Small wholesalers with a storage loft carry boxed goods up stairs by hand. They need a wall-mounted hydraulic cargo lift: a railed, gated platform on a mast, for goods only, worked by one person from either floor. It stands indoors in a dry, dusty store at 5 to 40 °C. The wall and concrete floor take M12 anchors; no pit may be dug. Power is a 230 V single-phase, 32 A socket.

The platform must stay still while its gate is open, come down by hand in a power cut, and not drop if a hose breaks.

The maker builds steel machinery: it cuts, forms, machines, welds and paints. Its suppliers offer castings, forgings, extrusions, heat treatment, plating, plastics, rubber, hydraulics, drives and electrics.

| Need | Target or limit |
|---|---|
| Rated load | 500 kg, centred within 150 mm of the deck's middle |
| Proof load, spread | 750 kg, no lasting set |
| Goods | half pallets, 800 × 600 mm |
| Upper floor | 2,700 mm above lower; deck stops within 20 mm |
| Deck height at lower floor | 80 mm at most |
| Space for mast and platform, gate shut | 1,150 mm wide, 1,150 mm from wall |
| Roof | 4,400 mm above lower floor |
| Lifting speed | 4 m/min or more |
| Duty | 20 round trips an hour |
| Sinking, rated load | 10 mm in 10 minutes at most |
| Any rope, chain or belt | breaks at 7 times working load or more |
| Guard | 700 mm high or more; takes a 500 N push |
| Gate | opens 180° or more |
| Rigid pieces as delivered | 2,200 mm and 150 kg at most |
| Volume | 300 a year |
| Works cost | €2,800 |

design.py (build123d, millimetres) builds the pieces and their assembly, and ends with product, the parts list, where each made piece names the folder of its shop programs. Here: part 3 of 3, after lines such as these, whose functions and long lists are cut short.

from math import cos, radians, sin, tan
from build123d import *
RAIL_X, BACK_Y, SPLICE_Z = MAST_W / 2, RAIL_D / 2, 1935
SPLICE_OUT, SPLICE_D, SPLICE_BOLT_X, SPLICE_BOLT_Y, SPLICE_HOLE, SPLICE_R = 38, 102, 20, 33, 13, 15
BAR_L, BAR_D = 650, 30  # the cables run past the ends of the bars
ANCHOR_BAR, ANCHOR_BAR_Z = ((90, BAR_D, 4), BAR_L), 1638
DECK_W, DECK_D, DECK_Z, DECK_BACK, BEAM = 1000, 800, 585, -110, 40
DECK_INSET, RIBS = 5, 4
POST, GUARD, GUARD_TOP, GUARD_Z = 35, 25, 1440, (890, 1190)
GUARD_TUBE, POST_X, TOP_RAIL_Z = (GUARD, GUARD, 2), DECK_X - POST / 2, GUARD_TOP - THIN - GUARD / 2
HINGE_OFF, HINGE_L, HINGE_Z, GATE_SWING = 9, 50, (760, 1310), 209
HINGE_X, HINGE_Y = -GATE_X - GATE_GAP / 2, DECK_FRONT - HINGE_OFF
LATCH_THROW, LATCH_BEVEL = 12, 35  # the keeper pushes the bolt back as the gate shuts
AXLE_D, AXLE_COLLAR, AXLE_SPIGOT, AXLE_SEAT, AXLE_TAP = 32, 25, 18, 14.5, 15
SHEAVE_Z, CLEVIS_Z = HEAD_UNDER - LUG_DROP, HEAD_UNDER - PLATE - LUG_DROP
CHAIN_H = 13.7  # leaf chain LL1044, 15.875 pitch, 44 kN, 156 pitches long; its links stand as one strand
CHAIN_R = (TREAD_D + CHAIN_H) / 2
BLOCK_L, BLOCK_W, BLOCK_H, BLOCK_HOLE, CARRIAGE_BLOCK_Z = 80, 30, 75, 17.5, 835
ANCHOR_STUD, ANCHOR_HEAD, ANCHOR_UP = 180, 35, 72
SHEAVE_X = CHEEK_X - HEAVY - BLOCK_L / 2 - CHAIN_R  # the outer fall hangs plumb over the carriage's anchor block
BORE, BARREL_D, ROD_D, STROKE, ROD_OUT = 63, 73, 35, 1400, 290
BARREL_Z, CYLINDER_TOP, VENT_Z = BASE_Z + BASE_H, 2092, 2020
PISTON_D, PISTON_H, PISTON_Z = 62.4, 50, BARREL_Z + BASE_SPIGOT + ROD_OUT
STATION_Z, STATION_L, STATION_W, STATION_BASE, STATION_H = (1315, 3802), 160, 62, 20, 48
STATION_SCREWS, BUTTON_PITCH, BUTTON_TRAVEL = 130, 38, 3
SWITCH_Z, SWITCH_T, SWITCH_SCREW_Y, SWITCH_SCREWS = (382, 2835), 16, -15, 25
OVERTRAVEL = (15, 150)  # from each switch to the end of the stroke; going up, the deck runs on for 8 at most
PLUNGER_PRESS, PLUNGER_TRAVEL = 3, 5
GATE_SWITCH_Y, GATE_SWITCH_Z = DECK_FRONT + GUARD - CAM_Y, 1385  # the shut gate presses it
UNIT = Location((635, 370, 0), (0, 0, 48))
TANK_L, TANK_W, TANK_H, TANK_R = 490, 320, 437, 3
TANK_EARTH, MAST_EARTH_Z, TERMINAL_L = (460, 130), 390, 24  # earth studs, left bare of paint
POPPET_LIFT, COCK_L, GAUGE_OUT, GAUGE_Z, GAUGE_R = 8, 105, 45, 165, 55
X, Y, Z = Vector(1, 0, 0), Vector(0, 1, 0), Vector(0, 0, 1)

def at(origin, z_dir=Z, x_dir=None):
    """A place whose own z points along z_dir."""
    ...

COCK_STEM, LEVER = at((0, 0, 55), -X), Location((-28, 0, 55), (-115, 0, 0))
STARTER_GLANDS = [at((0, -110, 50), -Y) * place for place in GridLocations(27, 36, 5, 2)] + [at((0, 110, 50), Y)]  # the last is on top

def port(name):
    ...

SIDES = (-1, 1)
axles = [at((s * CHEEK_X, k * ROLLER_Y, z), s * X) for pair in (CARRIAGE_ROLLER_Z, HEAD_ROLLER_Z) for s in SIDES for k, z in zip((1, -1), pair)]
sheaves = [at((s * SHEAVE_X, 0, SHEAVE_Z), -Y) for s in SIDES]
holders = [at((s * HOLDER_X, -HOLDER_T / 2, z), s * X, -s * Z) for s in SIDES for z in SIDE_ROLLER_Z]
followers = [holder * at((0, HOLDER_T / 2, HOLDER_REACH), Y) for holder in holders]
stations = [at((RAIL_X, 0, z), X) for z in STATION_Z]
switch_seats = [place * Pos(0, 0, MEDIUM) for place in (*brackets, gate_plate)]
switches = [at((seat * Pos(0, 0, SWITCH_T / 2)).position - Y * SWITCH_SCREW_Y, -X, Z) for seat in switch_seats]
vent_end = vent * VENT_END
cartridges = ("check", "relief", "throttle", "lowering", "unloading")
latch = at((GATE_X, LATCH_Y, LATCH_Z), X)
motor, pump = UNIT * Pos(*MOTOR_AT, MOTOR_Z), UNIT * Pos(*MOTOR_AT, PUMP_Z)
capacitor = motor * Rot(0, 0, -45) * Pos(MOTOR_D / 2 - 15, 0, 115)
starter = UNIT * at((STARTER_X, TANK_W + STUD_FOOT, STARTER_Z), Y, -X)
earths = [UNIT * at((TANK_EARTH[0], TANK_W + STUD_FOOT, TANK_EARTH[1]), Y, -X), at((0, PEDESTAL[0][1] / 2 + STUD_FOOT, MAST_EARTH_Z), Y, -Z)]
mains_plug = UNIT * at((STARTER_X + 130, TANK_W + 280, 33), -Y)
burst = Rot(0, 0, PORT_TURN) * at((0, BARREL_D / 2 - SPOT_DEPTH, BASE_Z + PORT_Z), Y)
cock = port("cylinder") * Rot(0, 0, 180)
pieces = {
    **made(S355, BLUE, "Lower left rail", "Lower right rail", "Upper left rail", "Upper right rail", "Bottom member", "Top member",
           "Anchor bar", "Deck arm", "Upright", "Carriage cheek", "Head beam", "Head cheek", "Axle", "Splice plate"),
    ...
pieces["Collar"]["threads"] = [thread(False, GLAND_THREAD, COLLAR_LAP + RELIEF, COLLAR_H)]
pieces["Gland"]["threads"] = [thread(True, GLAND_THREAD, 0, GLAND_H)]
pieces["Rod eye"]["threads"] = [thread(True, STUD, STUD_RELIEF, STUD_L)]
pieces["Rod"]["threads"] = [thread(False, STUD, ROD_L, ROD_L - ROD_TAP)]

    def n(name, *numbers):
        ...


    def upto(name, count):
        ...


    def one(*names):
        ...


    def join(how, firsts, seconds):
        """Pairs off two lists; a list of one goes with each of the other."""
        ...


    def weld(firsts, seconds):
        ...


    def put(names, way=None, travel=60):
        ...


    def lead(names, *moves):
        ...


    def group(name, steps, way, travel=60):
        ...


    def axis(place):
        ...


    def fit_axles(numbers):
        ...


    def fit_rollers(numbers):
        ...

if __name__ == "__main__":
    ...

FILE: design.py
    def fit_side_roller(k):
        out = axis(holders[k - 1])
        steps = [put(n("Side holder", k)), put(n("Side roller stud", k) + n("Side roller", k), Y), put(n("Side roller nut", k), -Y)]
        return [put(n("Side shim", k), out), *group(f"side roller {k}", steps, out), put(n("Holder bolt", 2 * k - 1, 2 * k), -out, 40)]

    def fit_switch(k):
        out = axis(switch_seats[k - 1])
        return [put(n("Limit switch", k) + n("Plunger", k), out), put(n("Switch screw", 2 * k - 1, 2 * k), out)]

    def screw_down(k, way):
        return [put(n(name, 2 * k - 1, 2 * k), way) for name in ("Setting washer", "Setting screw")]

    def fit_sheave(k):
        steps = [put(n("Sheave", k))]
        for j, way in ((2 * k - 1, -Y), (2 * k, Y)):
            steps += group(f"bearing {j}", [put(n("Spacer", j)), put(n("Sheave inner ring", j) + n("Sheave outer ring", j), way)], -Y)
        steps += [put(n("Sheave circlip", k), -Y)]
        return [*group(f"sheave {k}", steps, -Z, 100), put(n("Pin", k), -Y, 100), put(n("Pin circlip", k), Y, 20)]

    def screw_in(names, port_name):
        return put(names, axis(port(port_name)))

    def fit_cartridge(port_name, *names):
        out = axis(port(port_name))
        return group(port_name, [put(one(*names)), put(n("Nose seal", cartridges.index(port_name) + 1), -out, 10)], out)

    lower, upper = one("Lower left rail", "Lower right rail"), one("Upper left rail", "Upper right rail")
    U, V = UNIT.x_axis.direction, UNIT.y_axis.direction
    joins = [
        *weld(lower, one("Bottom member")), *weld(upper, one("Top member")), *weld(lower + upper, upto("Splice plate", 4)),
        *weld(lower, n("Crossbar", 1)), *weld(upper, n("Crossbar", 2)), *weld(upper, n("Crossbar", 3)), *weld(lower, one("Anchor bar")),
        *weld(upto("Wall tab", 6), upto("Crossbar", 3)), *weld(n("Anchor block", 1, 2), one("Anchor bar")),
        *weld(one("Bottom member", "Seat plate"), one("Pedestal")),
        *weld(upto("Side beam", 2) + upto("Deck arm", 2), one("Front beam")), *weld(upto("Rear beam", 2), upto("Side beam", 2)),
        *weld(upto("Rear beam", 2), upto("Deck arm", 2)), *weld(upto("Deck rib", RIBS), n("Deck arm", 1)), *weld(upto("Deck rib", RIBS), n("Deck arm", 2)),
        *weld(one("Front beam") + upto("Side beam", 2) + upto("Deck arm", 2) + upto("Deck rib", RIBS), one("Deck plate")),
        *weld(upto("Upright", 2), upto("Deck arm", 2)), *weld(upto("Upright", 2), upto("Upright cap", 2)),
        *weld(upto("Carriage cheek", 2), upto("Upright", 2)), *weld(upto("Carriage cheek", 2), upto("Deck arm", 2)),
        *weld(upto("Carriage cheek", 2), n("Anchor block", 3, 4)), *weld(one("Switch cam", "Long cam"), upto("Upright", 2)),
        *weld(upto("Axle", 8), upto("Carriage cheek", 2) + upto("Head cheek", 2)),
        *weld(upto("Corner post", 4), n("Side beam", 1, 2, 1, 2)), *weld(upto("Corner post", 4), upto("Post cap", 4)),
        *weld(upto("Side rail", 6), n("Corner post", 1, 2)), *weld(upto("Side rail", 6), n("Corner post", 3, 4)), *weld(n("Corner post", 3, 4), one("Back rail")), *weld(n("Corner post", 3, 4), one("Back stay")),
        *weld(one("Gate stop", "Gate switch plate", "Latch keeper"), n("Corner post", 2)), *weld(upto("Hinge pin half", 2), n("Corner post", 1)),
        *weld(upto("Gate rail", 2) + upto("Gate bar", 2) + upto("Hinge socket half", 2), n("Gate stile", 1)),
        *weld(upto("Gate rail", 2) + upto("Gate bar", 2) + one("Latch body"), n("Gate stile", 2)),
        *weld(upto("Head cheek", 2) + upto("Lug", 4) + one("Doubler") + upto("Chain keeper", 2), one("Head beam")), *weld(n("Lug", 5, 6), one("Doubler")),
        *weld(one("Cylinder foot", "Barrel"), one("Cylinder base")), *weld(one("Collar", "Vent pipe"), one("Barrel")),
        *weld(one("Tank floor", "Tank back", "Tank rim", "Drain boss"), one("Tank wall")),
        *weld(one("Tank floor", "Tank rim") + upto("Weld stud", 5), one("Tank back")), *weld(n("Weld stud", 6), one("Pedestal")),
        *join("press", upto("Roller outer ring", 8), upto("Roller", 8)), *join("press", upto("Sheave outer ring", 4), upto("Sheave", 2)),
        *join("press", upto("Spacer", 4), upto("Sheave inner ring", 4)),
        *join("snap", upto("Sheave circlip", 2), upto("Sheave", 2)), *join("snap", upto("Roller circlip", 8), upto("Roller", 8)),
        *join("snap", upto("Pin circlip", 3), upto("Pin", 3)), *join("press", upto("Splice dowel", 2), upto("Splice plate", 2)),
        *join("press", one("Rod bush", "Rod pin"), one("Gland", "Piston")),
        *join("snap", one("Wear band", "Piston seal"), one("Piston")),  # stretched over the piston into their grooves
        *join("press", one("Wiper", "Lever grip"), one("Gland", "Valve lever")),
        *join("press", one("Gauge pointer", "Gauge dial"), one("Gauge dial", "Gauge case")),

        *join("crimp", upto("Pipe union", 3), n("Pressure pipe", 1, 1) + one("Return pipe")),  # the union's nut swages a cutting ring on
    ]

    gate_steps = [put(upto("Gate stile", 2)), put(upto("Gate rail", 2) + upto("Gate bar", 2), -Y), put(one("Latch body", "Latch bolt"), -Y)]
    platform_steps = [
        put(one("Front beam")), put(upto("Deck arm", 2), Z), put(upto("Deck rib", RIBS), Z), put(upto("Side beam", 2), Z), put(upto("Rear beam", 2), Z),
        put(upto("Upright", 2), Z), put(upto("Upright cap", 2), Z), put(upto("Carriage cheek", 2), Y), *fit_axles(range(1, 5)),
        put(n("Anchor block", 3, 4), Y), put(one("Switch cam", "Long cam"), Y), put(one("Deck plate"), Z), put(upto("Corner post", 4), Z),
        put(upto("Post cap", 4), Z), put(n("Side rail", 1, 2, 3), -X), put(n("Side rail", 4, 5, 6), X), put(one("Back rail"), Z), put(one("Back stay"), Y),
        put(one("Gate stop", "Gate switch plate"), -X), *group("gate", gate_steps, -Y),
        *[put(n("Hinge pin half", k) + n("Hinge socket half", k), -Y) for k in (1, 2)], put(one("Latch keeper"), X),
        *fit_rollers(range(1, 5)), *[step for k in range(1, 5) for step in fit_side_roller(k)], *fit_switch(3)]
    head_steps = [
        put(one("Head beam")), put(upto("Head cheek", 2), Y), put(one("Doubler") + upto("Chain keeper", 2), -Z), put(n("Lug", 1, 3, 5), -Z), put(n("Lug", 2, 4, 6), -Z),
        *fit_axles(range(5, 9)), *fit_rollers(range(5, 9)), *fit_sheave(1), *fit_sheave(2)]
    rod_steps = [
        put(one("Piston")), put(one("Piston seal"), -Z), put(one("Wear band"), -Z), put(one("Rod"), Z), put(one("Rod pin"), Y)]
    cylinder_steps = [
        put(one("Cylinder foot")), put(one("Cylinder base"), Z), put(one("Barrel"), Z), put(one("Barrel stay"), Z, 400), put(one("Collar"), Z),
        put(one("Vent pipe"), X), put(one("Vent filter"), axis(vent_end), 20), *group("piston", rod_steps, Z, 1400),
        *group("gland", [put(one("Gland")), put(one("Rod bush"), -Z), put(one("Wiper"), Z)], Z, 400), put(one("Rod eye"), Z)]
    # Coil and gauge elbow sweep wide as they are screwed in, so they go in before their neighbours
    block_steps = [
        put(one("Valve block")), screw_in(one("Gauge stem"), "gauge"), *[screw_in(n("Plug", k), "plug " + name) for k, name in enumerate("PBTA", 1)],
        *fit_cartridge("lowering", "Lowering valve", "Poppet", "Coil"), *fit_cartridge("check", "Check valve"), *fit_cartridge("relief", "Relief valve"),
        *fit_cartridge("throttle", "Throttle valve", "Throttle knob"), *fit_cartridge("unloading", "Unloading valve"), put(one("Unloading coil"), Z, 80), screw_in(one("Shut-off valve", "Valve lever", "Lever grip"), "cylinder"),
        put(one("Gauge case", "Gauge dial", "Gauge pointer"), Z), put(one("Override cap"), Z), put(n("Pipe union", 2, 3), -Z), put(one("Return pipe"), -Z)]
    lid_steps = [
        put(one("Lid")), put(one("Bell housing"), Z, 200), put(one("Pump", "Pump shaft"), -Z, 100), put(upto("Pump screw", 4), -Z, 35),
        put(one("Coupling"), Z, 200), put(one("Motor", "Motor shaft", "Capacitor box"), Z, 120),
        *[lead(n(name, k), Z * 41, U.rotate(Axis.Z, 90 * k - 45) * 150) for k in range(1, 5) for name in ("Motor washer", "Motor bolt")],
        put(one("Strainer"), -Z), put(n("Pipe union", 1), -U), put(one("Pressure pipe"), -U, 20),
        *group("valves", block_steps, Z, 400), put(upto("Block screw", 2), Z, 100), put(one("Breather"), Z)]
    unit_steps = [
        put(one("Tank floor")), put(one("Tank wall"), Z), put(one("Tank back"), V), put(one("Tank rim"), Z), put(one("Drain boss"), -U),
        put(upto("Weld stud", 5), V), put(n("Plug", 5), -U), put(one("Level gauge"), V), put(upto("Level nut", 2), -V), put(one("Gasket"), Z), put(upto("Lid spacer", 8), Z),
        *group("lid", lid_steps, Z, 450),
        put(n("Lid screw", 1, 2, 5, 7), Z), *[lead(n("Lid screw", k), Z * 25, way * 200) for k, way in ((3, -V), (4, V), (6, U), (8, U))],
        put(one("Starter box"), V), put(one("Earth terminal"), V), put(upto("Stud nut", 5), V, 120)]
    # Weldments are painted before bearings and seals go in; the mast is anchored once spliced, and chains and cables come last
    order = [
        put(one("Bottom member")), put(lower, Z), put(one("Pedestal"), Z), put(one("Seat plate"), Z), put(n("Splice plate", 1, 2), Z),
        put(one("Crossbar", "Anchor bar"), Y), put(n("Wall tab", 1, 2), Y), put(n("Anchor block", 1, 2), -Y),
        put(n("Weld stud", 6), Y), put(n("Earth terminal", 2), Y), put(n("Stud nut", 6), Y),
        *group("cylinder", cylinder_steps, -Y, 120), put(upto("Foot bolt", 2), Z), put(upto("Foot nut", 2), -Z), *screw_down(3, Z),
        *group("platform", platform_steps, Z, 2000),
        *group("crosshead", head_steps, Z, 100), put(n("Pin", 3), X, 90), put(n("Pin circlip", 3), -X, 20),
        *group("upper mast", [put(one("Top member")), put(upper, -Z), put(n("Splice plate", 3, 4), -Z), put(n("Crossbar", 2, 3), Y),
                              put(n("Wall tab", 3, 4, 5, 6), Y)], Z, 800),
        put(upto("Splice dowel", 2), Z), put(upto("Splice bolt", 4), Z), put(upto("Splice nut", 4), -Z),
        *[step for k in range(1, 5) for step in ({"group": f"anchor {k}", "steps": [put(n("Chain anchor", k)), put(n("Anchor nut", k), -Z, 160)]},
                                                 lead([f"@anchor {k}"], Z * 150, Y * -300, Z * 600))],
        put(n("Anchor nut", 5, 6, 7, 8), -Z, 80), put(n("Anchor nut", 9, 10, 11, 12), -Z, 65),
        put(one("Back sheet"), -Y), put(upto("Sheet screw", 4), -Y),
        *[put(n("Station base", k) + n("Station cover", k) + n("Button", 2 * k - 1, 2 * k) + n("Stop button", k), X) for k in (1, 2)],
        put(upto("Station screw", 4), X),
        *[step for k, s in zip((1, 2), SIDES) for step in (put(n("Switch bracket", k), s * X), *screw_down(k, s * X), *fit_switch(k))],
        *group("power unit", unit_steps, X, 300), put(one("Burst valve"), axis(burst), 20), put(one("Mains plug"), Z),
        {"put": one("Hose"), "in_place": "threaded"}]  # led behind the rail, and screwed on at both ends

    def copies_in(steps):
        return [c for step in steps for c in (copies_in(step["steps"]) if "group" in step else step["put"]) if c[0] != "@"]

    wheels = {f"roller {k}": n("Roller", k) + n("Roller outer ring", k) + n("Roller circlip", k) for k in range(1, 9)}
    wheels |= {f"sheave {k}": n("Sheave", k) + n("Sheave outer ring", 2 * k - 1, 2 * k) + n("Sheave circlip", k) for k in (1, 2)}
    wheels |= {f"side roller {k}": n("Side roller", k) for k in range(1, 5)}
    buttons = {f"{floor} {name}": (copy, station * Pos(0, y, STATION_H)) for k, (floor, station) in enumerate(zip(("lower", "upper"), stations), 1)
               for name, copy, y in zip(("up", "down", "stop"), n("Button", 2 * k - 1, 2 * k) + n("Stop button", k), (BUTTON_PITCH, 0, -BUTTON_PITCH))}
    turning = sum(wheels.values(), [])
    gate = copies_in(gate_steps)[:-1] + upto("Hinge socket half", 2)
    bodies = {
        "frame": lower + upper,
        "ram": [c for c in copies_in(head_steps) if c not in turning] + copies_in(rod_steps) + one("Rod eye") + n("Pin", 3) + n("Pin circlip", 3),
        "platform": [c for c in copies_in(platform_steps) if c not in turning + gate + one("Latch bolt") + n("Plunger", 3)]
        + n("Chain anchor", 3, 4) + n("Anchor nut", 3, 4, 7, 8, 11, 12) + one("Back sheet") + upto("Sheet screw", 4),
        "gate": gate, "latch": one("Latch bolt"), "rotor": one("Motor shaft", "Coupling", "Pump shaft"), "poppet": one("Poppet"),
        "lever": one("Valve lever", "Lever grip"), "lower plunger": n("Plunger", 1), "upper plunger": n("Plunger", 2), "gate plunger": n("Plunger", 3),
        **wheels, **{name: [copy] for name, (copy, _) in buttons.items()}}

    def joint(name, kind, on, moves, place, way, **more):
        return {"name": name, "type": kind, "on": on, "moves": moves, "at": list(place.position), "axis": list(way), **more}

    DOWN, UP = -ROD_OUT, STROKE - ROD_OUT
    joints = [
        # Not the seal's friction holds the ram, but the oil that seal, check valve and lowering valve trap under it
        joint("ram", "slide", "frame", "ram", Pos(0, 0, PISTON_Z), Z, range=[DOWN, UP], holds_by=one("Piston seal", "Barrel")),
        joint("lift", "slide", "frame", "platform", Pos(0, 0, CARRIAGE_BLOCK_Z), Z, range=[2 * DOWN, 2 * UP]),
        *[joint(f"roller {k}", "hinge", "platform" if k < 5 else "ram", f"roller {k}", a * Pos(0, 0, AXLE_COLLAR), X) for k, a in enumerate(axles, 1)],
        *[joint(f"side roller {k}", "hinge", "platform", f"side roller {k}", place, Y) for k, place in enumerate(followers, 1)],
        *[joint(f"sheave {k}", "hinge", "ram", f"sheave {k}", place, Y) for k, place in enumerate(sheaves, 1)],
        joint("gate", "hinge", "platform", "gate", Pos(HINGE_X, HINGE_Y, HINGE_Z[0]), -Z, range=[0, GATE_SWING], after={"latch": LATCH_THROW}),
        joint("gate switch", "slide", "platform", "gate plunger", switches[2], Y, range=[-PLUNGER_PRESS, PLUNGER_TRAVEL - PLUNGER_PRESS]),
        joint("latch", "slide", "gate", "latch", latch, -X, range=[0, LATCH_THROW]),
        joint("shut-off", "hinge", "frame", "lever", cock * COCK_STEM, -V, range=[0, 90], holds_by=one("Valve lever", "Shut-off valve")),
        *[joint(name, "slide", "frame", name, place, -X, range=[0, BUTTON_TRAVEL]) for name, (_, place) in buttons.items()],  # the stops' twist release is left out
        joint("motor", "hinge", "frame", "rotor", motor, Z),
        joint("lowering valve", "slide", "frame", "poppet", port("lowering"), Z, range=[0, POPPET_LIFT]),
        *[joint(f"{end} limit", "slide", "frame", f"{end} plunger", place, Y, range=[0, PLUNGER_TRAVEL]) for end, place in zip(("lower", "upper"), switches)]]

    def chain(s):
        """From the mast's anchor, over the sheave, down to the carriage's anchor."""
        def over(a):
            return ["ram", [s * (SHEAVE_X - CHAIN_R * cos(radians(a))), 0, SHEAVE_Z + CHAIN_R * sin(radians(a))], [s * sin(radians(a)), 0, cos(radians(a))]]
        pin = ANCHOR_UP + ANCHOR_HEAD - 9
        return {"d": CHAIN_H, "finish": "#55544f paint", "through": [
            ["frame", [s * (SHEAVE_X - CHAIN_R), 0, ANCHOR_BAR_Z + pin], [0, 0, 1]], *map(over, range(0, 181, 20)),
            ["platform", [s * (SHEAVE_X + CHAIN_R), 0, CARRIAGE_BLOCK_Z + pin], [0, 0, -1]]]}

    def point(place, way=None):
        return ["frame", list(place.position), list(way or -axis(place))]

    def on_unit(u, v, w, way):
        return point(UNIT * Pos(u, v, w), way)

    def cable(k, d, *route, finish="black rubber"):
        """A sheathed cable, from gland k of the starter."""
        gland = starter * STARTER_GLANDS[k] * Pos(0, 0, 16)
        return {"d": d, "finish": finish, "through": [point(gland, axis(gland)), *route]}

    def to_mast(k, z, *route, **more):
        """Round to the gap between the right rail and the wall, above or below the hose."""
        v, z = TANK_W + 10 + 7 * k, z + 7 * k
        return cable(k, 6, on_unit(200, v, 80, -U), on_unit(100, v + 20, 200, -U), on_unit(-90, TANK_W + 60, 330 + 7 * k, -V),
                     point(Pos(RAIL_X + 50, 130, z), -Y), point(Pos(RAIL_X + 10, BACK_Y + 22, z), -X), *route, **more)

    def on_platform(x, y, z, way):
        return ["platform", [x, y, z], list(way)]

    def up_the_rail(lane, top):
        """Beside the ends of the crossbars; the ties that hold the cables there are left out."""
        return [point(Pos(BAR_L / 2 + 4 + 7 * lane, SPLICE_D / 2 + 5, z), Z) for z in (620, top)]

    station_glands = [s * at((0, -STATION_L / 2 - 18, STATION_BASE / 2), -Y) for s in stations]
    switch_glands = [s * at((0, 16, 0), Y) for s in switches]
    terminals = [s * at((0, -TERMINAL_L, 0.5), -Y) for s in earths]
    EARTH = "#7fb52a plastic"
    # The gate switch's cable hangs in a loop left of the mast, whose bottom rises half as far as the platform, and runs on under the top rails
    loop_x, under_rail = -RAIL_X - 35, TOP_RAIL_Z - GUARD / 2 - 3
    trailing = [
        point(Pos(-300, 60, 440), -X), *[point(Pos(-RAIL_X + 15, 56, z), Z) for z in (520, 1700)], point(Pos(loop_x, 30, 1700), -Z),
        ["ram", [loop_x, 30, 565], list(-Z)], ["ram", [(loop_x - POST_X) / 2, -35, 480], list((-X - Y).normalized())], ["ram", [-POST_X, DECK_BACK + 10, 565], list(Z)],
        on_platform(-POST_X, DECK_BACK + 10, under_rail - 60, Z), on_platform(40 - POST_X, DECK_BACK + 10, under_rail, X),
        *[on_platform(s * (POST_X - 100), DECK_BACK - POST / 2, under_rail, X) for s in SIDES],
        *[on_platform(POST_X, y, under_rail, -Y) for y in (DECK_BACK - 120, GATE_SWITCH_Y + 120)], on_platform(*switch_glands[2].position, -Y)]
    wiring = [
        cable(0, 6, point(terminals[0]), finish=EARTH),
        cable(1, 13, on_unit(TANK_L + 20, TANK_W + 70, 90, U), on_unit(TANK_L + 70, TANK_W, 450, Z), point(capacitor * at((52, 78, 30), Y))),  # live, neutral, earth
        cable(2, 13, point(mains_plug * Pos(0, 0, 120))),  # live, neutral, earth
        cable(3, 6, on_unit(190, TANK_W + 20, 80, -U), on_unit(60, TANK_W + 50, 400, Z), on_unit(10, TANK_W - 30, 560, -V),
              point(port("lowering") * at((-35, 17, 63), Y))),  # two cores
        cable(10, 6, on_unit(250, 340, 560, (-U - V).normalized()), point(port("unloading") * at((35, 17, 63), Y))),  # two cores
        to_mast(4, 390, point(Pos(220, 55, MAST_EARTH_Z), -X), point(terminals[1]), finish=EARTH),
        to_mast(5, 390, point(Pos(-300, 60, 410), -X), point(Pos(-RAIL_X - 14, 45, SWITCH_Z[0]), -Y), point(switch_glands[0])),  # two cores
        to_mast(6, 510, *up_the_rail(0, STATION_Z[1] - 200), point(Pos(RAIL_X + 10, 50, STATION_Z[1] - 140), -Y), point(station_glands[1])),  # five cores
        to_mast(7, 510, *up_the_rail(1, SWITCH_Z[1] - 100), point(Pos(RAIL_X + 14, 45, SWITCH_Z[1]), -Y), point(switch_glands[1])),  # two cores
        to_mast(8, 510, *up_the_rail(2, STATION_Z[0] - 280), point(Pos(RAIL_X + 10, 50, STATION_Z[0] - 220), Z), point(station_glands[0])),  # five cores
        to_mast(9, 380, *trailing)]  # two cores

    product = {
        "name": "Hydraulic cargo lift", "yearly": 300, "pieces": pieces, "bodies": bodies, "joins": joins, "joints": joints, "order": order,
        # The gate shuts on its stop, and swings back until it meets the hinge post
        "stops": [{"joint": "ram", "at": DOWN, "between": one("Piston", "Cylinder base")}, {"joint": "ram", "at": UP, "between": one("Piston", "Gland")},
                  {"joint": "gate", "at": 0, "between": ["Gate stile-2", "Gate stop-1"]}, {"joint": "gate", "at": GATE_SWING, "between": one("Gate rail", "Corner post")}],
        "couples": [{"follows": "lift", "drive": "ram", "ratio": 2, "cable": True}],
        "followers": [{"joint": name, "between": [f"Plunger-{k}", presser], "toward": -1}
                      for k, (name, presser) in enumerate({"lower limit": "Switch cam-1", "upper limit": "Long cam-1", "gate switch": "Gate stile-2"}.items(), 1)],
        "cables": [chain(-1), chain(1), *wiring],
        "show": [{"move": {"lower up": BUTTON_TRAVEL}, "seconds": 0.2}, {"move": {"ram": UP - OVERTRAVEL[1] / 2, "motor": 1440}, "seconds": 2.2},
                 {"move": {"lower up": 0, "lower down": BUTTON_TRAVEL, "lowering valve": POPPET_LIFT}, "seconds": 0.3}, {"move": {"ram": DOWN}, "seconds": 2.4},
                 {"move": {"lower down": 0, "lowering valve": 0, "latch": LATCH_THROW}, "seconds": 0.3}, {"move": {"gate": 110}, "seconds": 1}],
        "carries": [{"on": one("Deck plate"), "newtons": 4905}],
        "spec": {
            "volts": 230, "watts": 3000, "mates": [["Bell housing-1", "PCD 215"]],
            "work": [{"drive": "ram", "by": "fluid", "out": "lift", "travel": 2 * STROKE, "newtons": 4905, "rated": 16200}],
            "loads": [{"in": "Barrel-1", "bar": 52}],
            "flows": [{"of": "oil", "bar": 52, "in": list((port("pump") * Pos(0, 0, -14)).position), "out": [0, 0, BARREL_Z + 30], "bore": 6},
                      {"of": "oil", "bar": 52, "in": list((cock * Pos(0, 0, -14)).position), "out": list((port("tank") * Pos(0, 0, -14)).position),
                       "open": {"lowering valve": POPPET_LIFT}, "shut": {"lowering valve": 0}, "bore": 6}]},
        # The power unit stands free on the floor; the mast's wall and floor anchors belong to the building and are left out
        "stands": False, "mounted": upto("Wall tab", 6) + one("Bottom member"),
    }
